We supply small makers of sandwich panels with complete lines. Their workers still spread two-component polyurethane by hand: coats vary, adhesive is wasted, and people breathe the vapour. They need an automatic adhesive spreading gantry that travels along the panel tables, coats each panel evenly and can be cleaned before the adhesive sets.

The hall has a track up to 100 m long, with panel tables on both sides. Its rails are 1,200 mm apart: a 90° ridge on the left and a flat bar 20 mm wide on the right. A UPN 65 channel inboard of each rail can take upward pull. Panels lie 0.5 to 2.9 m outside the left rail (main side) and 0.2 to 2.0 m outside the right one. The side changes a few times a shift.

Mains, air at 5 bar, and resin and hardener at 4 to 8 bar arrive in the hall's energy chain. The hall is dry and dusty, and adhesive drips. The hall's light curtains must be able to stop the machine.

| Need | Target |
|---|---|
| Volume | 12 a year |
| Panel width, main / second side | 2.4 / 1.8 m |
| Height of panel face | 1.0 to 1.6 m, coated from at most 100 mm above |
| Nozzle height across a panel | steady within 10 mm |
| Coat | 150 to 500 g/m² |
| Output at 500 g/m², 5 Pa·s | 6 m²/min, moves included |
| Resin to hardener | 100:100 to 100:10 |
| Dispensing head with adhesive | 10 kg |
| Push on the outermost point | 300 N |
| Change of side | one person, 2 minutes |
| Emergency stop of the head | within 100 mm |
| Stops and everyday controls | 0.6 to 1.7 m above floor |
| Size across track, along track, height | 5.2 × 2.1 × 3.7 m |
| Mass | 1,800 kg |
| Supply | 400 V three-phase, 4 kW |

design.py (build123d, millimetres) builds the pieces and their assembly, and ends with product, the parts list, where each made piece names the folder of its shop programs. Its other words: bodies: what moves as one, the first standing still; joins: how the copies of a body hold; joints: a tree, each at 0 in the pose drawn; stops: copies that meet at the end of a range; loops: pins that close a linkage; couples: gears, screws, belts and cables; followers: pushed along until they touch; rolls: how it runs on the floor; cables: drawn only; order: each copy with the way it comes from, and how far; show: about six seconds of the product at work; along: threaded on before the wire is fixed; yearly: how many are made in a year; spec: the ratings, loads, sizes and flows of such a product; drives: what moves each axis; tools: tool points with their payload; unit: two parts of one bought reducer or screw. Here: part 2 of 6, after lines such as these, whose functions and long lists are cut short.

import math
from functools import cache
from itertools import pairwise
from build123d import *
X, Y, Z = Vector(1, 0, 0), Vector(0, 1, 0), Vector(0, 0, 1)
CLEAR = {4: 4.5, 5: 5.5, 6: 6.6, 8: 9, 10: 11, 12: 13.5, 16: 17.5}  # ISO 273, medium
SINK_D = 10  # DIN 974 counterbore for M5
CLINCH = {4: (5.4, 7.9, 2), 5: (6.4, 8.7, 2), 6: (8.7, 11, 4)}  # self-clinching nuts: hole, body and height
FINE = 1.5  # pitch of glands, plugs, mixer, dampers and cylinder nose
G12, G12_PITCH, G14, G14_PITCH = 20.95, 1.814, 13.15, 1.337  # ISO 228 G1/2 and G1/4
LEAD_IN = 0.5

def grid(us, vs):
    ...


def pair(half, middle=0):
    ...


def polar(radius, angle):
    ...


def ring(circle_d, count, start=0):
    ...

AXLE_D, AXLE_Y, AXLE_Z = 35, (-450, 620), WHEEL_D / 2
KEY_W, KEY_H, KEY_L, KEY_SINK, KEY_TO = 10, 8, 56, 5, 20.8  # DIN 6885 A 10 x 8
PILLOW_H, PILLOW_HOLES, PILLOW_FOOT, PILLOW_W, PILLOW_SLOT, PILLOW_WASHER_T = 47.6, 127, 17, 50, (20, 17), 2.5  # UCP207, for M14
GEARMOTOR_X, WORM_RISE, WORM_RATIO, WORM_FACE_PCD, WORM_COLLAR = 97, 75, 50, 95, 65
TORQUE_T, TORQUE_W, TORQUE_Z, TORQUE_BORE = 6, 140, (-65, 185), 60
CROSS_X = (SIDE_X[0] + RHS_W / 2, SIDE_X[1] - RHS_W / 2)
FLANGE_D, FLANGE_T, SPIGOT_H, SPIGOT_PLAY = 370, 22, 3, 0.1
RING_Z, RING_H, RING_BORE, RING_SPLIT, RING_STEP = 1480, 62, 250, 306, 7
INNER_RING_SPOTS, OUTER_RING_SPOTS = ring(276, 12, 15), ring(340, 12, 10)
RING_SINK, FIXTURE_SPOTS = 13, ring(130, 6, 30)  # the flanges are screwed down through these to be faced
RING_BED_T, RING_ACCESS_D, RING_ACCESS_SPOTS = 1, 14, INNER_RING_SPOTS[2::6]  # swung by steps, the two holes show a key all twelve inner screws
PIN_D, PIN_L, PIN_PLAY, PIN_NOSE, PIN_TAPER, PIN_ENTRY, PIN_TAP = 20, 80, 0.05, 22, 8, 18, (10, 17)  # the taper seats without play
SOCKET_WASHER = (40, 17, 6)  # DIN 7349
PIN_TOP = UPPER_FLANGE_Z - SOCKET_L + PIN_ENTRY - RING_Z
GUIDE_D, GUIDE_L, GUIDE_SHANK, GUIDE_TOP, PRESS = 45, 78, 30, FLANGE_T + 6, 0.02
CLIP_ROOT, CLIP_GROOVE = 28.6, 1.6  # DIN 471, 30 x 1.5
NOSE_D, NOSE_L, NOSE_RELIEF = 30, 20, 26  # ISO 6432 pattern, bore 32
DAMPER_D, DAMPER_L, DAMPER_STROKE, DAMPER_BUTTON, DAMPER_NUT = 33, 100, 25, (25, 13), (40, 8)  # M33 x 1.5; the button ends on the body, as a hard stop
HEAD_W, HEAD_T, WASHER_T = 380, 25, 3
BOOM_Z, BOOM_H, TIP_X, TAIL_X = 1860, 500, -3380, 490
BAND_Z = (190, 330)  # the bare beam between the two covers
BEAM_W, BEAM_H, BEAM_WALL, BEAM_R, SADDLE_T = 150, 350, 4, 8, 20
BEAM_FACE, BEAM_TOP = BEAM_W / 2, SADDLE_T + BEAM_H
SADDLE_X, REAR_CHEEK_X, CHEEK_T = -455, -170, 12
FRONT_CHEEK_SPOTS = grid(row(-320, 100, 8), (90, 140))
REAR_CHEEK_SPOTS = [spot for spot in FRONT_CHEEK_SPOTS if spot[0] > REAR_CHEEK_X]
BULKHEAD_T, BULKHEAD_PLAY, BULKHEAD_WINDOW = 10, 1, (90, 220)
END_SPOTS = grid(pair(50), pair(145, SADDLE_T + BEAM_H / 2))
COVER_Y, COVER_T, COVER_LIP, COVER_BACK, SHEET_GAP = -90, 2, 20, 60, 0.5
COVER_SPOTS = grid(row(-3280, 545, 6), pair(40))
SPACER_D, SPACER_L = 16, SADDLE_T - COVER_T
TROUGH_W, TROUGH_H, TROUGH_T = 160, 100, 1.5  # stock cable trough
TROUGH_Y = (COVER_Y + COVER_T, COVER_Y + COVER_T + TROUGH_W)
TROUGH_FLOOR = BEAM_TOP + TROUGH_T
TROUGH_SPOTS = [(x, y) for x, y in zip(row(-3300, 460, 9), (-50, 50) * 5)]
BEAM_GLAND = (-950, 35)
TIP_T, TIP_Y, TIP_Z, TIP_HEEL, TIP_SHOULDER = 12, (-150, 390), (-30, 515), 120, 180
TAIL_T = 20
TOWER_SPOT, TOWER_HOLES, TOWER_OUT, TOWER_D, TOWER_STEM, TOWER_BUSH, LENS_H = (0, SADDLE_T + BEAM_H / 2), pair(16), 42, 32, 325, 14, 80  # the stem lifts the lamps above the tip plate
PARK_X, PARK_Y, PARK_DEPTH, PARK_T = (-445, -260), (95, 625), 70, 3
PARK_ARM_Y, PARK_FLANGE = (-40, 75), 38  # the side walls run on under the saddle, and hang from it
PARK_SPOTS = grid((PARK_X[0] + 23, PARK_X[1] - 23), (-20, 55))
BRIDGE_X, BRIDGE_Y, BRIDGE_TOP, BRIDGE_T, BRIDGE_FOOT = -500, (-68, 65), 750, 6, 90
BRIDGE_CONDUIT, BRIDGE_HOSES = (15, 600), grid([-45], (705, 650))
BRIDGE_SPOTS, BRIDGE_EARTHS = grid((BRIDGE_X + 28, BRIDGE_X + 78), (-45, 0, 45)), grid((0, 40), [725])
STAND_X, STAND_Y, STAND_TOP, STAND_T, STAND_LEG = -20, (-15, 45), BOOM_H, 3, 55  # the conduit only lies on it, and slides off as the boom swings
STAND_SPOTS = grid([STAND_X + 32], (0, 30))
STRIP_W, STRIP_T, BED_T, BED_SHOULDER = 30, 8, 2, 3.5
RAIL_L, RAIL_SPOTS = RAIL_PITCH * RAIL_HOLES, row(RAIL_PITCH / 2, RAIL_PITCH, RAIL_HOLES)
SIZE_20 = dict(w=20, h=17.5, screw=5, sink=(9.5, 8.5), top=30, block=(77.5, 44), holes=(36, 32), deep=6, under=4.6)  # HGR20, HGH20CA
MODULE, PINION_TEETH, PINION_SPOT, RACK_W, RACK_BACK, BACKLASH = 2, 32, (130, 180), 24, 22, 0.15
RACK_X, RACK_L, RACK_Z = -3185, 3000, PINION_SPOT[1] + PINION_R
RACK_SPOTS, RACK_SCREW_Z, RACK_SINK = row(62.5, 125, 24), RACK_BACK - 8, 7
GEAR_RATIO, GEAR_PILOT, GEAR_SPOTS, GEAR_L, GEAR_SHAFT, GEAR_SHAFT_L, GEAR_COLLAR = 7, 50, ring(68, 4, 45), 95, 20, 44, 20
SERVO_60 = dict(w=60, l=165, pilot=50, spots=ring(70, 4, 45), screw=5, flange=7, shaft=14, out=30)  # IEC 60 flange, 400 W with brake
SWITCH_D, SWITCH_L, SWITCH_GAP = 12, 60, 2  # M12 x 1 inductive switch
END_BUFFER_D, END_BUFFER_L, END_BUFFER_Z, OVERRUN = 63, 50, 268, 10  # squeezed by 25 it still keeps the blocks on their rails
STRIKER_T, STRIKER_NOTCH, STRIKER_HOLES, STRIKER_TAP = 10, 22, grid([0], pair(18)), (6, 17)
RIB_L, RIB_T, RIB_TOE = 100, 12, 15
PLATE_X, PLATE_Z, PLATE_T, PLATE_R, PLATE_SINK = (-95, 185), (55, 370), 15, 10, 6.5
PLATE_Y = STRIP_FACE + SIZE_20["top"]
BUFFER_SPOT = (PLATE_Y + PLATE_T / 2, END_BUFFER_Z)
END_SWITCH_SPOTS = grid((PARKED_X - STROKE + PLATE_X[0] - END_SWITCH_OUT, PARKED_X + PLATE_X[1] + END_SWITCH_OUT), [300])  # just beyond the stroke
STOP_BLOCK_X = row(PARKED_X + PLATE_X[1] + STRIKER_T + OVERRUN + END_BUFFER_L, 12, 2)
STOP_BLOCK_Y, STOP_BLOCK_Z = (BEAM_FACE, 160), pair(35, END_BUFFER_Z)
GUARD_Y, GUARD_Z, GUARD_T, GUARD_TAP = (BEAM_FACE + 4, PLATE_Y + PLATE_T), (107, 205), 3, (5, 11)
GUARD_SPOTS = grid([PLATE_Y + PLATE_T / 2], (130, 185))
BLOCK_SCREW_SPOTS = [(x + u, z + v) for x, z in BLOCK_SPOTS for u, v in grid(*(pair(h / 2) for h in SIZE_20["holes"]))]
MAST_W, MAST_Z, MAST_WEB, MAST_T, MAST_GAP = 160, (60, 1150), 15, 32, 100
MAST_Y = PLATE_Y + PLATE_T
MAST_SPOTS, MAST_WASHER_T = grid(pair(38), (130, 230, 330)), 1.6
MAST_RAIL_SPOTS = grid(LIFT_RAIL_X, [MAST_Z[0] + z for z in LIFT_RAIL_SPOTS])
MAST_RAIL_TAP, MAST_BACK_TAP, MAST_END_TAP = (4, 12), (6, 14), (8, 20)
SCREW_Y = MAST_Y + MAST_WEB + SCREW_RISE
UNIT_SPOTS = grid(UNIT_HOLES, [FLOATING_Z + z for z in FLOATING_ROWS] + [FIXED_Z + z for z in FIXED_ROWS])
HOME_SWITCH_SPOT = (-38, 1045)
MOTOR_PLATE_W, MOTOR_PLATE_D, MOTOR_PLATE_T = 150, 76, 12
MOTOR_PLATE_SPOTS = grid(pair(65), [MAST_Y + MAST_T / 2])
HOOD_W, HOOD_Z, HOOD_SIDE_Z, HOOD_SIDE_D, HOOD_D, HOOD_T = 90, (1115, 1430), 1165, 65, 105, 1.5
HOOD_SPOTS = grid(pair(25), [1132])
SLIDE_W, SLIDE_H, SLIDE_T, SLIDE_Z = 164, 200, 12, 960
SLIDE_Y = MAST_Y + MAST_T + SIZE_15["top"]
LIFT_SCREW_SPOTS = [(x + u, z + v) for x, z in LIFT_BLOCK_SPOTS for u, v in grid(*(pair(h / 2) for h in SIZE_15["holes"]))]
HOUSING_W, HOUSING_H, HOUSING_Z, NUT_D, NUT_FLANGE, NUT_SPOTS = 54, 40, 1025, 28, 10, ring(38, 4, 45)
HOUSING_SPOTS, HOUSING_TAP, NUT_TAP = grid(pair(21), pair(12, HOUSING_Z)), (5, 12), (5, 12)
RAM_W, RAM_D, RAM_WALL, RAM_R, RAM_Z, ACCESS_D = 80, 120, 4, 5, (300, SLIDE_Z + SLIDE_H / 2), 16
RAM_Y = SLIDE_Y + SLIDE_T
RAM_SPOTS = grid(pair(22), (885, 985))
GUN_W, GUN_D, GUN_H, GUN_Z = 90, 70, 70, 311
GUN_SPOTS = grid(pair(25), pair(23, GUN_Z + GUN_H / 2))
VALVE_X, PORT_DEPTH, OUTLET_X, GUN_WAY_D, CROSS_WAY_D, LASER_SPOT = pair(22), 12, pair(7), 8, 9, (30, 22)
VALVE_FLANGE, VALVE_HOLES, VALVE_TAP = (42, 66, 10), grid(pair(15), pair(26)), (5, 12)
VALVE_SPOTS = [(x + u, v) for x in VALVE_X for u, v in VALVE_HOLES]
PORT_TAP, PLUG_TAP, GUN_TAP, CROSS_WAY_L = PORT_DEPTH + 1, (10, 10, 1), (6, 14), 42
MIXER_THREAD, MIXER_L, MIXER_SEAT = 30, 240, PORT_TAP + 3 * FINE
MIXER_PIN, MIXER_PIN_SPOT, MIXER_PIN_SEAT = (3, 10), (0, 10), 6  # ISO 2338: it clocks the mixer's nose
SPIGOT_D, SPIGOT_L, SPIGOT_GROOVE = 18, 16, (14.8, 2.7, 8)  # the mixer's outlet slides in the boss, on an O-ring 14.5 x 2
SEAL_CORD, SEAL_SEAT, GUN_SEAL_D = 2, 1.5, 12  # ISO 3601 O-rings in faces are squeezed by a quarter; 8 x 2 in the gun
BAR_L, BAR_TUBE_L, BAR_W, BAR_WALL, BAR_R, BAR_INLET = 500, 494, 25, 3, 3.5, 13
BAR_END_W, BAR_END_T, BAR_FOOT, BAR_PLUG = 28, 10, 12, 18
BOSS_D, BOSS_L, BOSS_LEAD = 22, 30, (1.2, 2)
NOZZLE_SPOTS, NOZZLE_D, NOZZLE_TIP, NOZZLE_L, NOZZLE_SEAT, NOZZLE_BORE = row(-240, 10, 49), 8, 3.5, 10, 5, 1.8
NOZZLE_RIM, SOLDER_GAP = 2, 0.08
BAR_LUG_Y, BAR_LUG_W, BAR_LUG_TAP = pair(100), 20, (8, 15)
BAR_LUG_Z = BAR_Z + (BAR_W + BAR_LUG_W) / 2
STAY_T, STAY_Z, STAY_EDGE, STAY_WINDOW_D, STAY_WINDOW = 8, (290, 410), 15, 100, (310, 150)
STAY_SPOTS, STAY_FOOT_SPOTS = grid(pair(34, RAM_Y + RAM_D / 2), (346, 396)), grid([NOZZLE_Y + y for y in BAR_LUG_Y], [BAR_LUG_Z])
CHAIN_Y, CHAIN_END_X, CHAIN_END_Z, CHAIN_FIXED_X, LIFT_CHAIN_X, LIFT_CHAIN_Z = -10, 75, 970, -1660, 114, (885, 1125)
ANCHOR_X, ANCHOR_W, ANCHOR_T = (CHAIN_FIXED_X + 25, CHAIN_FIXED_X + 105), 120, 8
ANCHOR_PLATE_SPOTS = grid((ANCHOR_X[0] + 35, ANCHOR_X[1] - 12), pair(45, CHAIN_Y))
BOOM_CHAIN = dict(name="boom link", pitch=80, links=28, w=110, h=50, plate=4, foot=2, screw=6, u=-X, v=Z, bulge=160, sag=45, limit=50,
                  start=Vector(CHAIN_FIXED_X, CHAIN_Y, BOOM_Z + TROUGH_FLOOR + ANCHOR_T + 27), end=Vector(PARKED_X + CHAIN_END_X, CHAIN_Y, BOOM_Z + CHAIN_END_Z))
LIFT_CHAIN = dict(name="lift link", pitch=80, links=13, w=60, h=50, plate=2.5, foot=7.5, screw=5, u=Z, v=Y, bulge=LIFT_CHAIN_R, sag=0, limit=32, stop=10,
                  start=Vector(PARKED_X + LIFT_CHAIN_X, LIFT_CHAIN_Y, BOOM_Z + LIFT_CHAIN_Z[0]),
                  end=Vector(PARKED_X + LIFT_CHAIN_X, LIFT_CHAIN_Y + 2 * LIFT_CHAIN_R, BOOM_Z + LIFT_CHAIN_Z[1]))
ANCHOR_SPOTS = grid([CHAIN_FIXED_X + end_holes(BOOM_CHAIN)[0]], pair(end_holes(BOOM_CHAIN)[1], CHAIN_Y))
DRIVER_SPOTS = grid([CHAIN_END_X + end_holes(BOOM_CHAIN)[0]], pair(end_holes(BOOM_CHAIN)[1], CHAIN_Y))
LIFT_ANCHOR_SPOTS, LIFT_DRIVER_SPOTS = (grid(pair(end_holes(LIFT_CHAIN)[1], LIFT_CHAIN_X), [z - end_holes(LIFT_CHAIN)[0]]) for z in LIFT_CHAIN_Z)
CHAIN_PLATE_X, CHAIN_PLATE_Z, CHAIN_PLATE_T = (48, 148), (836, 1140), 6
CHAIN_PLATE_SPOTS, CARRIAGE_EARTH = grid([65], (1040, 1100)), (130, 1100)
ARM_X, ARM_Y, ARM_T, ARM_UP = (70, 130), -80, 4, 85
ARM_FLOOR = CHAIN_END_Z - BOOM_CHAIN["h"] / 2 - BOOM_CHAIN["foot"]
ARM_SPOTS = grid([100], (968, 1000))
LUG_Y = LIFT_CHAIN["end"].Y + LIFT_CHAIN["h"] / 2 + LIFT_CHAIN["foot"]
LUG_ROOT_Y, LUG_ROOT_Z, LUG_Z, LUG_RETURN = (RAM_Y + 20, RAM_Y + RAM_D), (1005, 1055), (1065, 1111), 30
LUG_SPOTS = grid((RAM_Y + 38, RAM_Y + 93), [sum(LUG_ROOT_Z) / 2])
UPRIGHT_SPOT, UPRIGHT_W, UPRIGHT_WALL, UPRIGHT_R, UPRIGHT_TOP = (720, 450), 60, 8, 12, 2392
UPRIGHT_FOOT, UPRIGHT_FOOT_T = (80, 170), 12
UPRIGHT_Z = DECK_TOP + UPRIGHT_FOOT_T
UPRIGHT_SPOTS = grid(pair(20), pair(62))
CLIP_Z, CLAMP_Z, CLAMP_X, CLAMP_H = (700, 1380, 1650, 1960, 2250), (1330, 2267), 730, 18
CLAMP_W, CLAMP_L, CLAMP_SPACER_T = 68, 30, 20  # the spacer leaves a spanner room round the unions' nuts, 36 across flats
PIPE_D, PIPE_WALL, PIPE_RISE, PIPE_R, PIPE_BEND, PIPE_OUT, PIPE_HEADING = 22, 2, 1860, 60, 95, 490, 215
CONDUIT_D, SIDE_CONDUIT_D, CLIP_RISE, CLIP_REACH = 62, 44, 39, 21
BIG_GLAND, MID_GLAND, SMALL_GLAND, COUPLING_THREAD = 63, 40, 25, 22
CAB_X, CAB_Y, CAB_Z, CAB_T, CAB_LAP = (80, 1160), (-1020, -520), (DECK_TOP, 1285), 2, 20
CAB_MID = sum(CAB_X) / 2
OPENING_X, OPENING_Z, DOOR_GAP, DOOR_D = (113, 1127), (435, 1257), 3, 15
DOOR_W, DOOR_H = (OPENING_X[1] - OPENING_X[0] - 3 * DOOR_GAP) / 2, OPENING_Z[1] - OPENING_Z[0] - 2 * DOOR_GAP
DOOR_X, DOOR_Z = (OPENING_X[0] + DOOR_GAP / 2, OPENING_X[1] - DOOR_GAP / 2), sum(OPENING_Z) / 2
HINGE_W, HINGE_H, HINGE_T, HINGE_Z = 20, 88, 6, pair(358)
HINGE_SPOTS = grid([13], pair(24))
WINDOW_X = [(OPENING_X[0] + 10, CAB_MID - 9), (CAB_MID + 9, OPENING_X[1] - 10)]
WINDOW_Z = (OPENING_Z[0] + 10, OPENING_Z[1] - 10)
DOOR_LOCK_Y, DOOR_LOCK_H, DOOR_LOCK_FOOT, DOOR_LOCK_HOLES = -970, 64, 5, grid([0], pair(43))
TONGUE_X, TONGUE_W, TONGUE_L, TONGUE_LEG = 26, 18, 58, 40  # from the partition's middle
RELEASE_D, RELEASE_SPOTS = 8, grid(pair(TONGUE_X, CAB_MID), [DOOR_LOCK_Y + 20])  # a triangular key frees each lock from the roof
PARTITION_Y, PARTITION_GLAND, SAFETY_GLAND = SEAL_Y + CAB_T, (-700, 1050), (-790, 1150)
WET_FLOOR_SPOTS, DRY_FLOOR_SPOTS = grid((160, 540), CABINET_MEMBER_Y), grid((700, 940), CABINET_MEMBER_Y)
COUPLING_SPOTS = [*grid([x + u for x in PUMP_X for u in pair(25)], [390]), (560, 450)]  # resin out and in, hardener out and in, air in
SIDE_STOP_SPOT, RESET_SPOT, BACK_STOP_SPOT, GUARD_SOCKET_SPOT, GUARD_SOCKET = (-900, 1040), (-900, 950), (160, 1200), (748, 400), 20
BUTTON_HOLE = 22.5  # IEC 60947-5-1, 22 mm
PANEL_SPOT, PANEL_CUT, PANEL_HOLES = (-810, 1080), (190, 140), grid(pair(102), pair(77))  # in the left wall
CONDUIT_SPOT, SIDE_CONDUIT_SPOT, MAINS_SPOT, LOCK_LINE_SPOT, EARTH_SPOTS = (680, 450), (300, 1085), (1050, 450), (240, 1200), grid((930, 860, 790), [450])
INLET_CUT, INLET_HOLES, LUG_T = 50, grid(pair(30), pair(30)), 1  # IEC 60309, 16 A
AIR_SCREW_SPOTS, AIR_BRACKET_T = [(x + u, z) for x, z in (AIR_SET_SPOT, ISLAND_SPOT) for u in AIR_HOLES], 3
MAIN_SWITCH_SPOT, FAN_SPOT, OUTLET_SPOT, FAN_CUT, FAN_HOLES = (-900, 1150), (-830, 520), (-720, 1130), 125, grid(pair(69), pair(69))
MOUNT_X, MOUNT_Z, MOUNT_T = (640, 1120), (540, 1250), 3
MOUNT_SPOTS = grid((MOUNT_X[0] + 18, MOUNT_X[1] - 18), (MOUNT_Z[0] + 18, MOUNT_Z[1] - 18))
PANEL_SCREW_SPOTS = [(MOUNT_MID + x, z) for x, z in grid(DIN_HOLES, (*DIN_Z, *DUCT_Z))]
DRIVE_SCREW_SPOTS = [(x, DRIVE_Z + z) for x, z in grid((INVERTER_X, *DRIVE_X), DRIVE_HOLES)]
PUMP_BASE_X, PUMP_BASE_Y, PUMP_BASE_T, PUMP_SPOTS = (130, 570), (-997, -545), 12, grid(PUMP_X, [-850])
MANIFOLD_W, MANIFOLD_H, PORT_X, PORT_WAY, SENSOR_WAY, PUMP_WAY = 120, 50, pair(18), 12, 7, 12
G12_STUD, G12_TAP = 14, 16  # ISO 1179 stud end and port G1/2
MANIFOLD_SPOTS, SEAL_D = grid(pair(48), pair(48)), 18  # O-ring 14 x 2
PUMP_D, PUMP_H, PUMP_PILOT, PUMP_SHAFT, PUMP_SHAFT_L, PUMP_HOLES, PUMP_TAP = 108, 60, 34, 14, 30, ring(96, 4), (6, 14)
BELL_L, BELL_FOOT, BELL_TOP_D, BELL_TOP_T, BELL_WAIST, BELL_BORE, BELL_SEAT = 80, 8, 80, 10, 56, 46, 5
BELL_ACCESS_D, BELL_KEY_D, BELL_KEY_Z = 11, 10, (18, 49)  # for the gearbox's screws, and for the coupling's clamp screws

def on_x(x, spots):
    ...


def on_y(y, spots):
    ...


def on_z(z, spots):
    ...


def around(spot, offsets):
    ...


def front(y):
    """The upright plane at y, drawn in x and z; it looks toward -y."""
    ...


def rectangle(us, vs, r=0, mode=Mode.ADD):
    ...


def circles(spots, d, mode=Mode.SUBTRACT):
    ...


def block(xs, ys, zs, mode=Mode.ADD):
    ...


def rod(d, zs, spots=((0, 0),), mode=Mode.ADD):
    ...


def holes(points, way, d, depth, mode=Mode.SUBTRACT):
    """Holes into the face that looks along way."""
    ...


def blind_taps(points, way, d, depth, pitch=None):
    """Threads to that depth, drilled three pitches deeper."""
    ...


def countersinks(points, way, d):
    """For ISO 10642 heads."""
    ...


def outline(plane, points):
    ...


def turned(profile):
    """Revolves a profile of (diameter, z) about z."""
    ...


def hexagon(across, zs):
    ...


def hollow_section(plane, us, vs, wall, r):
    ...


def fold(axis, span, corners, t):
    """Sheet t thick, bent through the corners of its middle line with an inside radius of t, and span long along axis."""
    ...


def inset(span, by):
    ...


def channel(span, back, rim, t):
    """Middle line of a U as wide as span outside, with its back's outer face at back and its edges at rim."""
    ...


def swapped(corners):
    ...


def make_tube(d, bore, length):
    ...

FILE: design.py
def make_beam():
    with BuildPart() as part:
        extrude(hollow_section(Plane.YZ.offset(TIP_X), pair(BEAM_FACE), (SADDLE_T, BEAM_TOP), BEAM_WALL, BEAM_R), amount=TAIL_X - TIP_X)
        holes(on_y(-BEAM_FACE, FRONT_CHEEK_SPOTS), -Y, CLEAR[10], BEAM_WALL)
        holes(on_y(BEAM_FACE, REAR_CHEEK_SPOTS), Y, CLEAR[10], BEAM_WALL)
        holes(on_y(BEAM_FACE, END_SWITCH_SPOTS), Y, SWITCH_D, BEAM_WALL)
        holes(on_z(SADDLE_T, COVER_SPOTS), -Z, 4, BEAM_WALL)
        holes(on_z(BEAM_TOP, TROUGH_SPOTS + ANCHOR_PLATE_SPOTS + BRIDGE_SPOTS + STAND_SPOTS), Z, 4, BEAM_WALL)
        holes(on_z(BEAM_TOP, [BEAM_GLAND]), Z, SMALL_GLAND, BEAM_WALL)
    return part.part


def make_strip(length, spots, thread):
    with BuildPart() as part:
        with BuildSketch():
            rectangle((0, length), pair(STRIP_W / 2))
            circles(grid(spots, [0]), thread)
        extrude(amount=STRIP_T)
    return part.part


def make_rail_strip():
    return make_strip(RAIL_L, RAIL_SPOTS, SIZE_20["screw"])


def make_rack_strip():
    return make_strip(RACK_L, RACK_SPOTS, 6)


def make_bulkhead():
    with BuildPart() as part:
        with BuildSketch():
            (y0, y1), (z0, z1) = pair(BEAM_FACE - BEAM_WALL), inset((SADDLE_T, BEAM_TOP), BEAM_WALL)
            rectangle((y0, y1 - BULKHEAD_PLAY), (z0, z1 - BULKHEAD_PLAY), BEAM_R - BEAM_WALL + 1)
            rectangle(pair(BULKHEAD_WINDOW[0] / 2), pair(BULKHEAD_WINDOW[1] / 2, SADDLE_T + BEAM_H / 2), 20, Mode.SUBTRACT)
            circles(END_SPOTS, 8)
        extrude(amount=BULKHEAD_T)
    return part.part


def make_upper_cover():
    with BuildPart() as part:
        y, top = COVER_Y + COVER_T / 2, BOOM_H - COVER_T / 2
        fold("x", inset((TIP_X, TAIL_X), SHEET_GAP), [(y, BAND_Z[1]), (y, top), (COVER_Y + COVER_LIP, top)], COVER_T)
    return part.part


def make_lower_cover():
    with BuildPart() as part:
        y, bottom = COVER_Y + COVER_T / 2, COVER_T / 2
        fold("x", inset((TIP_X, SADDLE_X), SHEET_GAP), [(COVER_BACK, bottom), (y, bottom), (y, BAND_Z[0])], COVER_T)
        holes(on_z(0, COVER_SPOTS), -Z, CLEAR[4], COVER_T)
    return part.part


def make_chain_trough():
    with BuildPart() as part:
        with BuildSketch(Plane.YZ.offset(TIP_X + SHEET_GAP)):
            rectangle(TROUGH_Y, (BEAM_TOP, BEAM_TOP + TROUGH_H))
            rectangle(inset(TROUGH_Y, TROUGH_T), (TROUGH_FLOOR, BEAM_TOP + TROUGH_H), mode=Mode.SUBTRACT)
        extrude(amount=TAIL_X - TIP_X - 2 * SHEET_GAP)
        holes(on_z(TROUGH_FLOOR, TROUGH_SPOTS + ANCHOR_PLATE_SPOTS + BRIDGE_SPOTS + STAND_SPOTS), Z, CLEAR[5], TROUGH_T)
        holes(on_z(TROUGH_FLOOR, [BEAM_GLAND]), Z, SMALL_GLAND + 0.5, TROUGH_T)
    return part.part


def make_anchor_plate():
    with BuildPart() as part:
        with BuildSketch(Plane.XY.offset(TROUGH_FLOOR)):
            rectangle(ANCHOR_X, pair(ANCHOR_W / 2, CHAIN_Y), 5)
            circles(ANCHOR_SPOTS, BOOM_CHAIN["screw"])
            circles(ANCHOR_PLATE_SPOTS, CLEAR[4])
        extrude(amount=ANCHOR_T)
    return part.part


def make_spacer():
    return make_tube(SPACER_D, CLEAR[6], SPACER_L)


def make_tip_plate():
    with BuildPart() as part:
        with BuildSketch():
            (y0, y1), (z0, z1) = TIP_Y, TIP_Z
            Polygon((y0, z0), (y1, z0), (y1, TIP_HEEL), (TIP_SHOULDER, z1), (y0, z1), align=None)
            fillet(vertices(), 10)
            circles(END_SPOTS, CLEAR[8])
            circles([BUFFER_SPOT], 10)
            circles([TOWER_SPOT], TOWER_BUSH + 0.5)
            circles(around(TOWER_SPOT, grid(TOWER_HOLES, [0])), 4)
        extrude(amount=TIP_T)
    return part.part


def make_tail_plate():
    with BuildPart() as part:
        with BuildSketch():
            rectangle(pair(-COVER_Y), (0, BOOM_H), 5)
            circles(END_SPOTS, CLEAR[8])
        extrude(amount=TAIL_T)
    return part.part


def make_park_tray():
    """Its four corners are welded tight after folding; they are drawn open"""
    with BuildPart() as part:
        t = PARK_T
        fold("x", inset(PARK_X, 2 * t), channel(PARK_Y, -PARK_DEPTH, 0, t), t)
        fold("y", inset(PARK_Y, 2 * t), channel(PARK_X, -PARK_DEPTH, 0, t), t)
        for x, way in zip(PARK_X, (1, -1)):
            wall, foot = x + way * t / 2, 4 * t - PARK_DEPTH
            block((x, x + way * t), (PARK_ARM_Y[1], PARK_Y[0] + 2 * t), (foot, -2 * t - 2))
            fold("y", PARK_ARM_Y, [(wall, foot), (wall, -t / 2), (x + way * PARK_FLANGE, -t / 2)], t)
        holes(on_z(0, PARK_SPOTS), Z, CLEAR[8], t)
    return part.part


def make_hose_bridge():
    with BuildPart() as part:
        t, x = BRIDGE_T, BRIDGE_X + BRIDGE_T / 2
        fold("y", BRIDGE_Y, [(x, BRIDGE_TOP), (x, TROUGH_FLOOR + t / 2), (BRIDGE_X + BRIDGE_FOOT, TROUGH_FLOOR + t / 2)], t)
        holes(on_x(BRIDGE_X, [BRIDGE_CONDUIT]), -X, BIG_GLAND + 0.5, t)
        holes(on_x(BRIDGE_X, BRIDGE_HOSES), -X, COUPLING_THREAD + 0.5, t)
        holes(on_x(BRIDGE_X, BRIDGE_EARTHS), -X, CLEAR[6], t)
        holes(on_z(TROUGH_FLOOR, BRIDGE_SPOTS), -Z, CLEAR[4], t)
    return part.part


def make_conduit_stand():
    with BuildPart() as part:
        low, high = inset((TROUGH_FLOOR, STAND_TOP), STAND_T / 2)
        fold("y", STAND_Y, [(STAND_X + STAND_LEG, low), (STAND_X, low), (STAND_X, high), (STAND_X - STAND_LEG, high)], STAND_T)
        holes(on_z(TROUGH_FLOOR, STAND_SPOTS), -Z, CLEAR[4], STAND_T)
    return part.part


def make_stop_block():
    with BuildPart() as part:
        with BuildSketch(Plane.YZ.offset(STOP_BLOCK_X[0])):
            rectangle(STOP_BLOCK_Y, STOP_BLOCK_Z)
            circles([BUFFER_SPOT], 10)
        extrude(amount=STOP_BLOCK_X[1] - STOP_BLOCK_X[0])
    return part.part


def make_stop_rib():
    with BuildPart() as part:
        x, (y0, y1) = STOP_BLOCK_X[1], STOP_BLOCK_Y
        with BuildSketch(Plane.XY.offset(BUFFER_SPOT[1] - RIB_T / 2)):
            Polygon((x, y0), (x + RIB_L, y0), (x + RIB_L, y0 + RIB_TOE), (x + RIB_TOE, y1), (x, y1), align=None)
        extrude(amount=RIB_T)
    return part.part


# ---- Carriage, lift and head


def make_carriage_plate():
    with BuildPart() as part:
        with BuildSketch(front(MAST_Y)):
            rectangle(PLATE_X, PLATE_Z, PLATE_R)
            circles([PINION_SPOT], GEAR_PILOT)
            circles(BLOCK_SCREW_SPOTS, CLEAR[5])
            circles(around(PINION_SPOT, GEAR_SPOTS), CLEAR[6])
            circles(MAST_SPOTS, 8)
        extrude(amount=PLATE_T)
        holes(on_y(MAST_Y, BLOCK_SCREW_SPOTS), Y, SINK_D, PLATE_SINK)
        countersinks(on_y(PLATE_Y, around(PINION_SPOT, GEAR_SPOTS)), -Y, 6)
        blind_taps(on_x(PLATE_X[1], GUARD_SPOTS), X, *GUARD_TAP)
        for x, way in zip(PLATE_X, (-X, X)):
            blind_taps(on_x(x, around(BUFFER_SPOT, STRIKER_HOLES)), way, *STRIKER_TAP)
    return part.part


def make_striker_pad():
    """Meets a buffer with its whole face; the notch passes the end switch."""
    with BuildPart() as part:
        half = END_BUFFER_D / 2
        with BuildSketch():
            rectangle((-PLATE_T / 2, half), pair(half), 2)
            rectangle(pair(half), pair(STRIKER_NOTCH), 2)
            circles(STRIKER_HOLES, CLEAR[6])
        extrude(amount=STRIKER_T)
        countersinks(on_z(STRIKER_T, STRIKER_HOLES), Z, 6)
    return part.part


def make_pinion_guard():
    with BuildPart() as part:
        with BuildSketch():
            rectangle(GUARD_Y, GUARD_Z, 3)
            circles(GUARD_SPOTS, CLEAR[5])
        extrude(amount=GUARD_T)
    return part.part


def make_mast():
    with BuildPart() as part:
        web, ribs = MAST_Y + MAST_WEB, MAST_Y + MAST_T
        with BuildSketch(Plane.XY.offset(MAST_Z[0])):
            rectangle(pair(MAST_W / 2), (MAST_Y, ribs))
            rectangle(pair(MAST_GAP / 2), (web, ribs), mode=Mode.SUBTRACT)
        extrude(amount=MAST_Z[1] - MAST_Z[0])
        holes(on_y(web, MAST_SPOTS), Y, CLEAR[8], MAST_WEB)
        holes(on_y(web, UNIT_SPOTS), Y, 6, MAST_WEB)
        holes(on_y(web, HOOD_SPOTS), Y, 5, MAST_WEB)
        holes(on_y(web, [HOME_SWITCH_SPOT]), Y, SWITCH_D, MAST_WEB)
        blind_taps(on_y(ribs, MAST_RAIL_SPOTS), Y, *MAST_RAIL_TAP)
        blind_taps(on_y(MAST_Y, CHAIN_PLATE_SPOTS), -Y, *MAST_BACK_TAP)
        blind_taps(on_z(MAST_Z[1], MOTOR_PLATE_SPOTS), Z, *MAST_END_TAP)
    return part.part


def make_motor_plate():
    with BuildPart() as part:
        with BuildSketch():
            rectangle(pair(MOTOR_PLATE_W / 2), (MAST_Y, MAST_Y + MOTOR_PLATE_D), 5)
            circles([(0, SCREW_Y)], SERVO_60["pilot"])
            circles(around((0, SCREW_Y), SERVO_60["spots"]), SERVO_60["screw"])
            circles(MOTOR_PLATE_SPOTS, CLEAR[8])
        extrude(amount=MOTOR_PLATE_T)
    return part.part


def make_hood():
    with BuildPart() as part:
        t, face = HOOD_T, MAST_Y - HOOD_T
        fold("x", pair(HOOD_W / 2 - 2 * t), [(face + t / 2, HOOD_Z[0]), (face + t / 2, HOOD_Z[1] - t / 2), (face + HOOD_D, HOOD_Z[1] - t / 2)], t)
        fold("z", (HOOD_SIDE_Z, HOOD_Z[1] - 2 * t), channel(pair(HOOD_W / 2), face, face + HOOD_SIDE_D, t), t)
        holes(on_y(face, HOOD_SPOTS), -Y, CLEAR[5], t)
    return part.part


def make_slide_plate():
    with BuildPart() as part:
        with BuildSketch(front(RAM_Y)):
            rectangle(pair(SLIDE_W / 2), pair(SLIDE_H / 2, SLIDE_Z), 5)
            circles(LIFT_SCREW_SPOTS, CLEAR[4])
            circles(HOUSING_SPOTS, CLEAR[5])
            circles(RAM_SPOTS, 8)
        extrude(amount=SLIDE_T)
        holes(on_y(RAM_Y, HOUSING_SPOTS), Y, SINK_D, PLATE_SINK)
    return part.part


def make_nut_housing():
    with BuildPart() as part:
        with BuildSketch(Plane.XY.offset(-HOUSING_H / 2)):
            Rectangle(HOUSING_W, 2 * (SLIDE_Y - SCREW_Y))
            circles([(0, 0)], NUT_D)
        extrude(amount=HOUSING_H)
        blind_taps(on_z(HOUSING_H / 2, NUT_SPOTS), Z, *NUT_TAP)
        blind_taps(on_y(SLIDE_Y - SCREW_Y, around((0, -HOUSING_Z), HOUSING_SPOTS)), Y, *HOUSING_TAP)
    return part.part


def make_ram():
    with BuildPart() as part:
        back = RAM_Y + RAM_D
        extrude(hollow_section(Plane.XY.offset(RAM_Z[0]), pair(RAM_W / 2), (RAM_Y, back), RAM_WALL, RAM_R), amount=RAM_Z[1] - RAM_Z[0])
        holes(on_y(RAM_Y, RAM_SPOTS), -Y, CLEAR[8], RAM_WALL)
        holes(on_y(back, RAM_SPOTS), Y, ACCESS_D, RAM_WALL)
        holes(on_y(back, GUN_SPOTS), Y, CLEAR[6], RAM_WALL)
        holes(on_y(RAM_Y, GUN_SPOTS), -Y, ACCESS_D, RAM_WALL)
        holes(on_x(RAM_W / 2, LUG_SPOTS), X, CLEAR[6], RAM_WALL)
        for way in (X, -X):
            holes(on_x(way.X * RAM_W / 2, STAY_SPOTS), way, CLEAR[6], RAM_WALL)
    return part.part


def make_gun_block():
    """Each component has its own way from its valve to the mixer's mouth; one cross drilling takes the purge valve, the other a plug."""
    with BuildPart() as part:
        with BuildSketch():
            Rectangle(GUN_W, GUN_D)
        extrude(amount=GUN_H)
        blind_taps(on_z(GUN_H, VALVE_SPOTS), Z, *VALVE_TAP)
        holes(on_z(GUN_H, grid(VALVE_X, [0])), Z, GUN_SEAL_D, SEAL_SEAT)
        holes(on_z(GUN_H, grid(VALVE_X, [0])), Z, GUN_WAY_D, GUN_H / 2)
        blind_taps([Vector()], -Z, MIXER_THREAD, PORT_TAP, FINE)
        holes(on_z(0, grid(OUTLET_X, [0])), -Z, GUN_WAY_D, GUN_H / 2)
        holes(on_z(MIXER_SEAT, grid(OUTLET_X, [0])), -Z, GUN_SEAL_D, SEAL_SEAT)
        holes(on_z(MIXER_SEAT, [MIXER_PIN_SPOT]), -Z, MIXER_PIN[0], MIXER_PIN_SEAT + 1)
        for way in (X, -X):
            mouth = [way * GUN_W / 2 + Z * GUN_H / 2]
            blind_taps(mouth, way, *PLUG_TAP)
            holes(mouth, way, CROSS_WAY_D, CROSS_WAY_L)
        blind_taps(on_y(-GUN_D / 2, around((0, -GUN_Z), GUN_SPOTS)), -Y, *GUN_TAP)
        blind_taps(on_z(0, [LASER_SPOT]), -Z, SWITCH_D, PORT_TAP, 1)
    return part.part


def make_spreader_tube():
    with BuildPart() as part:
        extrude(hollow_section(front(BAR_TUBE_L / 2), pair(BAR_W / 2), pair(BAR_W / 2), BAR_WALL, BAR_R), amount=BAR_TUBE_L)
        holes(on_z(-BAR_W / 2, grid([0], NOZZLE_SPOTS)), -Z, NOZZLE_SEAT, BAR_WALL)
        holes([Z * BAR_W / 2], Z, BAR_INLET, BAR_WALL)
    return part.part


def make_spreader_foot():
    """Guards the nozzles, clear of the panel in work. With its plug out, a rod or drill goes right through the tube."""
    with BuildPart() as part:
        with BuildSketch():
            rectangle(pair(BAR_END_W / 2), (-BAR_W / 2 - BAR_FOOT, BAR_END_W / 2))
            fillet(vertices().sort_by(Axis.Y)[:2], 5)
            circles([(0, 0)], BAR_PLUG)
        extrude(amount=BAR_END_T)
    return part.part


def make_spreader_boss():
    with BuildPart() as part:
        turned([(SPIGOT_D, 0), (BOSS_D, 0), (BOSS_D, BOSS_L - LEAD_IN), (BOSS_D - 2 * LEAD_IN, BOSS_L), (SPIGOT_D + BOSS_LEAD[0], BOSS_L), (SPIGOT_D, BOSS_L - BOSS_LEAD[1])])
    return part.part


def make_spreader_lug():
    with BuildPart() as part:
        Box(RAM_W, BAR_LUG_W, BAR_LUG_W)
        for way in (X, -X):
            blind_taps([way * RAM_W / 2], way, *BAR_LUG_TAP)
    return part.part


def make_spreader_stay():
    """One on each side of the ram: they carry the bar and keep it square to the stroke, so the mixer only conducts."""
    with BuildPart() as part:
        (y0, y1), (low, high) = inset((RAM_Y, RAM_Y + RAM_D), RAM_R + 2), STAY_Z
        (f0, f1), (sole, heel) = inset([y for y, _ in STAY_FOOT_SPOTS], -STAY_EDGE), pair(STAY_EDGE, BAR_LUG_Z)
        with BuildSketch():
            Polygon((f0, sole), (f1, sole), (f1, heel), (y1, low), (y1, high), (y0, high), (y0, low), align=None)
            fillet(vertices(), 8)
            circles([STAY_WINDOW], STAY_WINDOW_D)
            circles(STAY_SPOTS, CLEAR[6])
            circles(STAY_FOOT_SPOTS, CLEAR[8])
        extrude(amount=STAY_T)
    return part.part


def make_nozzle():
    with BuildPart() as part:
        shank = NOZZLE_SEAT - SOLDER_GAP
        turned([(NOZZLE_BORE, BAR_WALL), (shank, BAR_WALL), (shank, 0), (NOZZLE_D, 0), (NOZZLE_D, -NOZZLE_RIM), (NOZZLE_TIP, -NOZZLE_L), (NOZZLE_BORE, -NOZZLE_L)])
    return part.part


def make_chain_plate():
    with BuildPart() as part:
        with BuildSketch():
            rectangle(CHAIN_PLATE_X, CHAIN_PLATE_Z, 6)
            circles([*CHAIN_PLATE_SPOTS, CARRIAGE_EARTH], CLEAR[6])
            circles(ARM_SPOTS, 6)
            circles(LIFT_ANCHOR_SPOTS, LIFT_CHAIN["screw"])
        extrude(amount=CHAIN_PLATE_T)
    return part.part

def make_chain_arm():
    with BuildPart() as part:
        back = MAST_Y - CHAIN_PLATE_T
        fold("x", ARM_X, channel((ARM_Y, back), ARM_FLOOR - ARM_T, ARM_FLOOR + ARM_UP, ARM_T), ARM_T)
        holes(on_y(back, ARM_SPOTS), Y, CLEAR[6], ARM_T)
        holes(on_z(ARM_FLOOR, DRIVER_SPOTS), Z, CLEAR[BOOM_CHAIN["screw"]], ARM_T)
    return part.part


def make_chain_lug():
    with BuildPart() as part:
        t, (y0, y1), (z0, z1), knee = CHAIN_PLATE_T, LUG_ROOT_Y, LUG_ROOT_Z, LUG_Y - LUG_RETURN
        web, flange = (RAM_W + t) / 2, LUG_Y + t / 2
        fold("z", LUG_Z, [(web, knee), (web, flange), (CHAIN_PLATE_X[1], flange)], t)
        extrude(outline(Plane.YZ.offset(RAM_W / 2), [(y0, z0), (y1, z0), (knee, LUG_Z[0]), (knee, LUG_Z[1]), (knee - 25, LUG_Z[1]), (y1 - 25, z1), (y0, z1)]), amount=t, dir=X)
        holes(on_x(RAM_W / 2, LUG_SPOTS), -X, CLEAR[6], t)
        holes(on_y(LUG_Y, LIFT_DRIVER_SPOTS), -Y, LIFT_CHAIN["screw"], t)
    return part.part


# ---- Upright and pipes


def make_upright():
    with BuildPart() as part:
        half = UPRIGHT_W / 2
        extrude(hollow_section(Plane.XY, pair(half), pair(half), UPRIGHT_WALL, UPRIGHT_R), amount=UPRIGHT_TOP - UPRIGHT_Z)
        holes(on_x(-half, [(0, z + CLIP_REACH - UPRIGHT_Z) for z in CLIP_Z]), -X, 6, UPRIGHT_WALL)
        holes(on_y(half, [(CLAMP_X - UPRIGHT_SPOT[0], z - UPRIGHT_Z) for z in CLAMP_Z]), Y, 8, UPRIGHT_WALL)
    return part.part


def make_upright_foot():
    with BuildPart() as part:
        with BuildSketch():
            RectangleRounded(*UPRIGHT_FOOT, 8)
            circles(UPRIGHT_SPOTS, CLEAR[8])
        extrude(amount=UPRIGHT_FOOT_T)
    return part.part


def make_clamp_spacer():
    with BuildPart() as part:
        with BuildSketch():
            Rectangle(CLAMP_W, CLAMP_L)
            circles([(0, 0)], CLEAR[8])
        extrude(amount=CLAMP_SPACER_T)
    return part.part


def pipe_path():
    lead = PIPE_R * math.tan(math.radians(PIPE_BEND / 2))
    out, up = polar(lead + PIPE_OUT, 90 - PIPE_BEND)
    with BuildLine() as path:
        FilletPolyline((0, 0, 0), (0, 0, PIPE_RISE + lead), (out, 0, PIPE_RISE + lead + up), radius=PIPE_R)
    return path.wire()


def make_feed_pipe():
    path = pipe_path()
    with BuildPart() as part:
        with BuildSketch():
            Circle(PIPE_D / 2)
            circles([(0, 0)], PIPE_D - 2 * PIPE_WALL)
        sweep(path=path)
    return part.part


# ---- Cabinet and metering unit


def door_frame(side):
    """On a door's hinge line in the cabinet's front: x runs to the door's free edge and y into the cabinet."""
    return Pos(DOOR_X[side], CAB_Y[0], DOOR_Z) * Rot(0, 180 * side, 0)


def make_cabinet_shell():
    with BuildPart() as part:
        fold("z", CAB_Z, channel(CAB_X, *CAB_Y, CAB_T), CAB_T)
        with BuildSketch(front(CAB_Y[0])):
            rectangle(OPENING_X, OPENING_Z)
            circles([(x + way * u, DOOR_Z + z + v) for x, way in zip(DOOR_X, (-1, 1)) for z in HINGE_Z for u, v in HINGE_SPOTS], CLINCH[4][0], Mode.ADD)
        extrude(amount=-CAB_T, mode=Mode.SUBTRACT)
        with BuildSketch(Plane.YZ.offset(CAB_X[1])):
            for y, z in (FAN_SPOT, OUTLET_SPOT):
                rectangle(pair(FAN_CUT / 2, y), pair(FAN_CUT / 2, z), 3)
                circles(around((y, z), FAN_HOLES), CLINCH[4][0], Mode.ADD)
            circles([MAIN_SWITCH_SPOT, SIDE_STOP_SPOT, RESET_SPOT], BUTTON_HOLE, Mode.ADD)
        extrude(amount=-CAB_T, mode=Mode.SUBTRACT)
        with BuildSketch(Plane.YZ.offset(CAB_X[0])):
            rectangle(*(pair(size / 2, middle) for size, middle in zip(PANEL_CUT, PANEL_SPOT)), 3)
            circles(around(PANEL_SPOT, PANEL_HOLES), CLINCH[4][0], Mode.ADD)
        extrude(amount=CAB_T, mode=Mode.SUBTRACT)
    return part.part


def make_cabinet_back():
    with BuildPart() as part:
        with BuildSketch():
            rectangle(inset(CAB_X, CAB_T), CAB_Z)
            circles(COUPLING_SPOTS, COUPLING_THREAD + 0.5)
            circles([CONDUIT_SPOT], BIG_GLAND + 0.5)
            circles([SIDE_CONDUIT_SPOT], MID_GLAND + 0.5)
            circles([LOCK_LINE_SPOT], SMALL_GLAND + 0.5)
            circles([MAINS_SPOT], INLET_CUT)
            circles([BACK_STOP_SPOT], BUTTON_HOLE)
            circles([GUARD_SOCKET_SPOT], GUARD_SOCKET + 0.5)
            circles([*EARTH_SPOTS, *MOUNT_SPOTS, *around(MAINS_SPOT, INLET_HOLES), *AIR_SCREW_SPOTS], CLEAR[6])
        extrude(amount=CAB_T)
    return part.part


def cabinet_pan(face, rim):
    xs, ys = inset(CAB_X, CAB_T), inset(CAB_Y, CAB_T)
    fold("y", inset(ys, 2 * CAB_T), channel(xs, face, rim, CAB_T), CAB_T)
    fold("x", inset(xs, 2 * CAB_T), channel(ys, face, rim, CAB_T), CAB_T)


def make_cabinet_floor():
    with BuildPart() as part:
        cabinet_pan(0, CAB_LAP)
        holes(on_z(CAB_T, WET_FLOOR_SPOTS + DRY_FLOOR_SPOTS), Z, CLEAR[8], CAB_T)
    return part.part


def make_cabinet_roof():
    with BuildPart() as part:
        cabinet_pan(0, -CAB_LAP)
        holes(on_z(0, RELEASE_SPOTS), Z, RELEASE_D + 0.5, CAB_T)
    return part.part


def past_lips(wall, inward):
    """Upward along a wall, round the lips of floor and roof."""
    lip = CAB_T + 0.2
    steps = [(lip + CAB_T, CAB_T), (lip, 2 * CAB_T), (lip, CAB_LAP + 0.2), (0, CAB_LAP + 0.2)]
    return [(wall + inward * u, CAB_Z[0] + v) for u, v in steps] + [(wall + inward * u, CAB_Z[1] - v) for u, v in steps[::-1]]


def make_partition():
    """Welded tight all round, so the wet bay is a sump of its own."""
    with BuildPart() as part:
        with BuildSketch():
            Polygon(*grid([PARTITION_Y], inset(CAB_Z, CAB_T)[::-1]), *past_lips(CAB_Y[1] - CAB_T, -1), align=None)
            circles([PARTITION_GLAND], MID_GLAND + 0.5)
            circles([SAFETY_GLAND], SMALL_GLAND + 0.5)
            circles(around((DOOR_LOCK_Y, DOOR_Z), DOOR_LOCK_HOLES), CLEAR[6])
        extrude(amount=CAB_T)
    return part.part


def door_windows():
    for xs in WINDOW_X:
        rectangle(xs, WINDOW_Z, 2, Mode.SUBTRACT)


def make_seal_frame():
    with BuildPart() as part:
        with BuildSketch():
            Polygon(*past_lips(CAB_X[0] + CAB_T, 1)[::-1], *past_lips(CAB_X[1] - CAB_T, -1), align=None)
            door_windows()
        extrude(amount=CAB_T)
    return part.part


def make_door_tongue():
    """In the door's frame; the lock's bolt drops through its eye."""
    with BuildPart() as part:
        middle, skin = CAB_MID - TONGUE_X - DOOR_X[0], 1.5 * CAB_T
        fold("x", pair(TONGUE_W / 2, middle), [(skin, TONGUE_LEG), (skin, 0), (TONGUE_L, 0)], CAB_T)
        rod(8, pair(CAB_T / 2), [(middle, TONGUE_L - 10)], Mode.SUBTRACT)
    return part.part


def make_door():
    with BuildPart() as part:
        xs, zs = (DOOR_GAP / 2, DOOR_GAP / 2 + DOOR_W), pair(DOOR_H / 2)
        fold("z", inset(zs, 2 * CAB_T), channel(xs, 0, DOOR_D, CAB_T), CAB_T)
        fold("x", inset(xs, 2 * CAB_T), swapped(channel(zs, 0, DOOR_D, CAB_T)), CAB_T)
        holes(on_y(0, [(u, z + v) for z in HINGE_Z for u, v in HINGE_SPOTS]), -Y, CLINCH[4][0], CAB_T)
    return part.part


def make_mounting_plate():
    with BuildPart() as part:
        with BuildSketch():
            rectangle(MOUNT_X, MOUNT_Z, 5)
            circles(MOUNT_SPOTS, CLINCH[6][0])
            circles(PANEL_SCREW_SPOTS + DRIVE_SCREW_SPOTS, CLINCH[5][0])
        extrude(amount=MOUNT_T)
    return part.part


def make_pump_base():
    with BuildPart() as part:
        with BuildSketch():
            rectangle(PUMP_BASE_X, PUMP_BASE_Y, 10)
            circles(WET_FLOOR_SPOTS, CLEAR[8])
            circles([spot for pump in PUMP_SPOTS for spot in around(pump, MANIFOLD_SPOTS)], 8)
        extrude(amount=PUMP_BASE_T)
    return part.part


def make_manifold():
    """Inlet and outlet each have a hose port behind, a sensor port in front and a riser to the pump."""
    with BuildPart() as part:
        with BuildSketch():
            Rectangle(MANIFOLD_W, MANIFOLD_W)
            circles(MANIFOLD_SPOTS, CLEAR[8])
        extrude(amount=MANIFOLD_H)
        ports = grid(PORT_X, [MANIFOLD_H / 2])
        blind_taps(on_y(MANIFOLD_W / 2, ports), Y, G12, G12_TAP, G12_PITCH)
        holes(on_y(MANIFOLD_W / 2, ports), Y, PORT_WAY, MANIFOLD_W / 2 + PUMP_WAY)
        blind_taps(on_y(-MANIFOLD_W / 2, ports), -Y, G14, PORT_TAP, G14_PITCH)
        holes(on_y(-MANIFOLD_W / 2, ports), -Y, SENSOR_WAY, MANIFOLD_W / 2)
        holes(on_z(MANIFOLD_H, grid(PORT_X, [0])), Z, PUMP_WAY, MANIFOLD_H / 2)
        holes(on_z(MANIFOLD_H, grid(PORT_X, [0])), Z, SEAL_D, SEAL_SEAT)
        blind_taps(on_z(MANIFOLD_H, PUMP_HOLES), Z, *PUMP_TAP)
    return part.part


def bell_bore():
    """From the gearbox's end; both pilots are bored in one chucking."""
    seat = BELL_L - BELL_SEAT
    return [(GEAR_PILOT + 2 * LEAD_IN, BELL_L), (GEAR_PILOT, BELL_L - LEAD_IN), (GEAR_PILOT, seat), (BELL_BORE, seat), (BELL_BORE, BELL_FOOT), (PUMP_PILOT, BELL_FOOT), (PUMP_PILOT, 0)]


def make_bell_housing():
    """Centres the gearbox on the pump, and encloses the coupling."""
    with BuildPart() as part:
        neck = BELL_L - BELL_TOP_T
        turned([*bell_bore(), (PUMP_D, 0), (PUMP_D, BELL_FOOT), (BELL_WAIST, BELL_FOOT), (BELL_WAIST, neck), (BELL_TOP_D, neck), (BELL_TOP_D, BELL_L)])
        holes(on_z(0, PUMP_HOLES), -Z, CLEAR[6], BELL_FOOT)
        holes(on_z(0, GEAR_SPOTS), -Z, BELL_ACCESS_D, BELL_FOOT)
        holes(on_z(BELL_L, GEAR_SPOTS), Z, CLEAR[6], BELL_TOP_T)
        holes(on_y(-BELL_WAIST / 2, grid([0], BELL_KEY_Z)), -Y, BELL_KEY_D, BELL_WAIST / 2)
    return part.part


# ---- Standard parts


@cache
def make_screw(name):
    standard, size = name.split()
    d, length = (int(v) for v in size[1:].split("x"))
    key = {4: 3, 5: 4, 6: 5, 8: 6, 10: 8, 12: 10}.get(d)
    with BuildPart() as part:
        shank = [(0, -length), (d - 1.2, -length), (d, 0.6 - length)]
        if standard == "ISO4762":
            head, top = {4: 7, 5: 8.5, 6: 10, 8: 13, 10: 16, 12: 18}[d], d
            turned([*shank, (d, 0), (head, 0), (head, 0.9 * top), (head - 0.2 * top, top), (0, top)])
        elif standard == "ISO7380":
            head, top, key = {4: 7.6, 5: 9.5, 6: 10.5, 8: 14, 10: 17.5}[d], 0.55 * d, 0.6 * d
            turned([*shank, (d, 0), (head, 0), (head, 0.15 * top), (0.9 * head, 0.4 * top), (0.45 * head, top), (0, top)])
        elif standard == "ISO10642":
            top, key = 0, 0.6 * d
            turned([*shank, (d, -0.62 * d), (2.24 * d, 0), (0, 0)])
        elif standard == "ISO4026":
            top, key = 0, d / 2
            turned([*shank, (d, 0), (0, 0)])
        else:
            turned([*shank, (d, 0), (0, 0)])
            hexagon({8: 13, 10: 16, 12: 18, 14: 21, 16: 24}[d], (0, 0.63 * d))
        if standard != "ISO4017":
            extrude(outline(Plane.XY.offset(top), ring(key * 1.155, 6)), amount=0.35 * d, dir=-Z, mode=Mode.SUBTRACT)
    return part.part


def make_nut(d, across, height):
    with BuildPart() as part:
        hexagon(across, (0, height))
        rod(d, (0, height), mode=Mode.SUBTRACT)
    return part.part


def make_thin_nut():
    return make_nut(SWITCH_D, 18, 6)


def make_hex_nut():
    return make_nut(6, 10, 5.2)


def make_earth_nut():
    return make_hex_nut()


def make_clinch_nut(d):
    with BuildPart() as part:
        shank, body, height = CLINCH[d]
        turned([(d, -0.9), (shank, -0.9), (shank, 0), (body, 0), (body, height), (d, height)])
    return part.part


def make_sheet_nut():
    return make_clinch_nut(4)


def make_panel_nut():
    return make_clinch_nut(5)


def make_mounting_nut():
    return make_clinch_nut(6)


def make_head_washer():
    return make_tube(30, 17, WASHER_T)


def make_bearing_washer():
    return make_tube(28, 15, PILLOW_WASHER_T)


def make_socket_washer():
    return make_tube(*SOCKET_WASHER)


def make_mast_washer():
    return make_tube(16, 8.4, MAST_WASHER_T)


def make_mixer_pin():
    with BuildPart() as part:
        d, length = MIXER_PIN
        turned([(0, 0), (d - 0.6, 0), (d, 0.3), (d, length - 0.3), (d - 0.6, length), (0, length)])
    return part.part


def make_circlip():
    with BuildPart() as part:
        with BuildSketch():
            with Locations((-0.6, 0)):
                Circle(17.5)
            circles(grid([17], pair(4.5)), 6.5, Mode.ADD)
            circles([(0, 0)], CLIP_ROOT)
            circles(grid([17], pair(4.5)), 2)
            rectangle((0, 25), pair(1.5), mode=Mode.SUBTRACT)
        extrude(amount=1.5)
    return part.part


def make_o_ring(outside):
    with BuildPart() as part:
        Torus((outside - SEAL_CORD) / 2, SEAL_CORD / 2)
    return part.part


def make_pump_seal():
    return make_o_ring(SEAL_D)


def make_gun_seal():
    return make_o_ring(GUN_SEAL_D)


def make_mixer_seal():
    return make_o_ring(SPIGOT_D + 0.5)


def make_gun_plug():
    with BuildPart() as part:
        rod(PLUG_TAP[0], (-8, 0))
        extrude(outline(Plane.XY, ring(5.8, 6)), amount=4, dir=-Z, mode=Mode.SUBTRACT)
    return part.part


def make_bar_plug():
    with BuildPart() as part:
        turned([(0, -BAR_END_T), (BAR_PLUG, -BAR_END_T), (BAR_PLUG, 0), (BAR_PLUG + 5, 0), (BAR_PLUG + 5, 4), (0, 4)])
        extrude(outline(Plane.XY.offset(4), ring(9.2, 6)), amount=7, dir=-Z, mode=Mode.SUBTRACT)
    return part.part


def make_purge_valve():
    """Drawn shut."""
    with BuildPart() as part:
        turned([(4, -8), (PLUG_TAP[0], -8), (PLUG_TAP[0], 0), (15, 0), (15, 24), (11, 24), (11, 32), (0, 32), (0, 4), (4, 4)])
        hexagon(17, (6, 14))
    return part.part


def make_access_plug():
    with BuildPart() as part:
        d = RING_ACCESS_D
        turned([(0, -8), (d - 1, -8), (d + 0.6, -6), (d + 0.6, -2), (d, -1), (d, 0), (d + 3, 0), (d + 3, 1.5), (0, 1.5)])
    return part.part


def make_strip_bed(length, spots, thread, edge):
    """Resin cast between the welded strip and a master straightedge, with a shoulder to set the rail or rack against."""
    with BuildPart() as part:
        block((0, length), pair(STRIP_W / 2), (-BED_T, 0))
        block((0, length), (edge, math.copysign(STRIP_W / 2, edge)), (0, BED_SHOULDER))
        rod(CLEAR[thread], (-BED_T, 0), grid(spots, [0]), Mode.SUBTRACT)
    return part.part


def make_rail_bed():
    return make_strip_bed(RAIL_L, RAIL_SPOTS, SIZE_20["screw"], SIZE_20["w"] / 2)


def make_rack_bed():
    return make_strip_bed(RACK_L, RACK_SPOTS, 6, RACK_SCREW_Z - RACK_BACK)


def make_ring_bed(d, bore, spots):
    """Resin cast between the welded flange and a faced master ring."""
    with BuildPart() as part:
        with BuildSketch():
            Circle(d / 2)
            circles([(0, 0)], bore)
            circles(spots, CLEAR[12])
        extrude(amount=RING_BED_T)
    return part.part


def make_inner_ring_bed():
    return make_ring_bed(RING_SPLIT - 2, RING_BORE, INNER_RING_SPOTS)


def make_outer_ring_bed():
    return make_ring_bed(FLANGE_D, RING_SPLIT, OUTER_RING_SPOTS)


def make_key(length, w, h):
    with BuildPart() as part:
        with BuildSketch():
            SlotOverall(length, w)
        extrude(amount=h)
    return part.part


def make_axle_key():
    return make_key(KEY_L, KEY_W, KEY_H)


def make_pinion_key():
    return make_key(20, 6, 6)


def make_pinion_washer():
    return make_tube(28, CLEAR[6], 2)


def make_pillow_block():
    with BuildPart() as part:
        block(pair(83.5), pair(24), (0, PILLOW_FOOT))
        with BuildSketch(front(16)):
            circles([(0, PILLOW_H)], 92, Mode.ADD)
            rectangle(pair(46), (0, PILLOW_H))
        extrude(amount=32)
        holes([Vector(0, 24, PILLOW_H)], Y, 47.1, 48)
        with BuildSketch():
            with Locations(*grid(pair(PILLOW_HOLES / 2), [0])):
                SlotOverall(*PILLOW_SLOT)
        extrude(amount=PILLOW_FOOT, mode=Mode.SUBTRACT)
    return part.part


def make_pillow_insert():
    with BuildPart() as part:
        rod(47, pair(PILLOW_W / 2))
        rod(AXLE_D, pair(PILLOW_W / 2), mode=Mode.SUBTRACT)
        holes([Vector(23.5, 0, 20.5)], X, 6, 8)
    return part.part


def make_travel_gearbox():
    with BuildPart() as part:
        block(pair(56), pair(86), (-86, 119))
        fillet(edges().filter_by(Axis.X), 14)
        for x in (-40, -20, 0, 20, 40):
            block(pair(4, x), pair(70), (112, 119), Mode.SUBTRACT)
        holes([X * (CROSS_X[0] + TORQUE_T - GEARMOTOR_X)], -X, 120, 20, Mode.ADD)
        holes([Vector(0, -112, WORM_RISE)], -Y, 80, 30, Mode.ADD)
        holes([Vector(0, -112, WORM_RISE)], -Y, 156, 12, Mode.ADD)
        holes([X * 80], X, 50.1, 160)
        holes([X * 20], X, 114, 40)
        holes([Vector(0, -112, WORM_RISE)], -Y, 40.1, 180)
        holes(on_x(CROSS_X[0] + TORQUE_T - GEARMOTOR_X, ring(WORM_FACE_PCD, 4, 45)), -X, 8, 18)
    return part.part


def make_worm_wheel():
    with BuildPart() as part:
        holes([X * 72], X, 50, 147, Mode.ADD)
        holes([X * 15], X, 109, 30, Mode.ADD)
        holes([X * 72], X, AXLE_D, 147)
        block((-75, 72), pair(KEY_W / 2), (0, KEY_TO), Mode.SUBTRACT)
        rod(6, (-25, 0), [(WORM_COLLAR, 0)], Mode.SUBTRACT)
    return part.part


def make_worm():
    with BuildPart() as part:
        turned([(19, -2), (40, -2), (40, -177), (0, -177), (0, -42), (19, -42)])
    return part.part


def make_travel_motor():
    with BuildPart() as part:
        turned([(19.1, 0), (156, 0), (156, 12), (134, 12), (134, 175), (154, 175), (154, 270), (130, 290), (0, 290), (0, 180), (72, 180), (72, 20), (19.1, 20)])
        with BuildSketch(Plane.XY.offset(20)):
            with PolarLocations(71, 20):
                Rectangle(12, 4)
        extrude(amount=150)
        block((60, 122), pair(45), (50, 150))
    return part.part


def make_travel_rotor():
    with BuildPart() as part:
        turned([(0, -40), (19, -40), (19, 30), (71, 30), (71, 150), (19, 150), (19, 178), (0, 178)])
    return part.part


def make_inner_ring():
    with BuildPart() as part:
        d, top = RING_SPLIT - 2, RING_H - RING_STEP
        turned([(RING_BORE, 0), (d, 0), (d, 23), (d + 16, 31), (d, 39), (d, top), (RING_BORE, top)])
        holes(on_z(top, INNER_RING_SPOTS), Z, CLEAR[12], top)
        holes(on_z(top, INNER_RING_SPOTS), Z, 20, RING_SINK)
    return part.part


def make_outer_ring():
    with BuildPart() as part:
        turned([(RING_SPLIT, 5), (FLANGE_D - 2, 5), (FLANGE_D, 6), (FLANGE_D, RING_H), (RING_SPLIT, RING_H), (RING_SPLIT, 38.05), (RING_SPLIT + 14.1, 31), (RING_SPLIT, 23.95)])
        holes(on_z(RING_H, OUTER_RING_SPOTS), Z, 12, 25)
    return part.part


def make_lock_cylinder():
    with BuildPart() as part:
        turned([(12.1, -NOSE_L), (NOSE_D, -NOSE_L), (NOSE_D, 0), (42, 0), (42, 18), (36, 18), (36, 94), (42, 94), (42, 112), (0, 112), (0, 71), (32, 71), (32, 31), (12.1, 31)])
        holes([Vector(32, 0, 9)], X, 12, 14, Mode.ADD)
        block((17, 24), pair(4), (28, 56))  # reed switch
    return part.part


def make_lock_rod():
    with BuildPart() as part:
        shoulder = FLANGE_T + GUIDE_L + PIN_TOP - PIN_L
        turned([(0, -shoulder - 14), (10, -shoulder - 14), (10, -shoulder), (12, -shoulder), (12, 34), (31.9, 34), (31.9, 46), (0, 46)])
    return part.part


def make_damper():
    """z counts from the face of the button, pushed home."""
    with BuildPart() as part:
        nose, tail = -DAMPER_BUTTON[1], -DAMPER_BUTTON[1] - DAMPER_L
        turned([(0, tail), (DAMPER_D, tail), (DAMPER_D, nose), (10.1, nose), (10.1, DAMPER_STROKE - 60), (22.1, DAMPER_STROKE - 60), (22.1, -71), (0, -71)])
    return part.part


def make_damper_rod():
    with BuildPart() as part:
        d, length = DAMPER_BUTTON
        turned([(0, -70), (22, -70), (22, -60), (10, -60), (10, -length), (d, -length), (d, -1), (d - 2, 0), (0, 0)])
    return part.part


def make_damper_nut():
    return make_nut(DAMPER_D, *DAMPER_NUT)
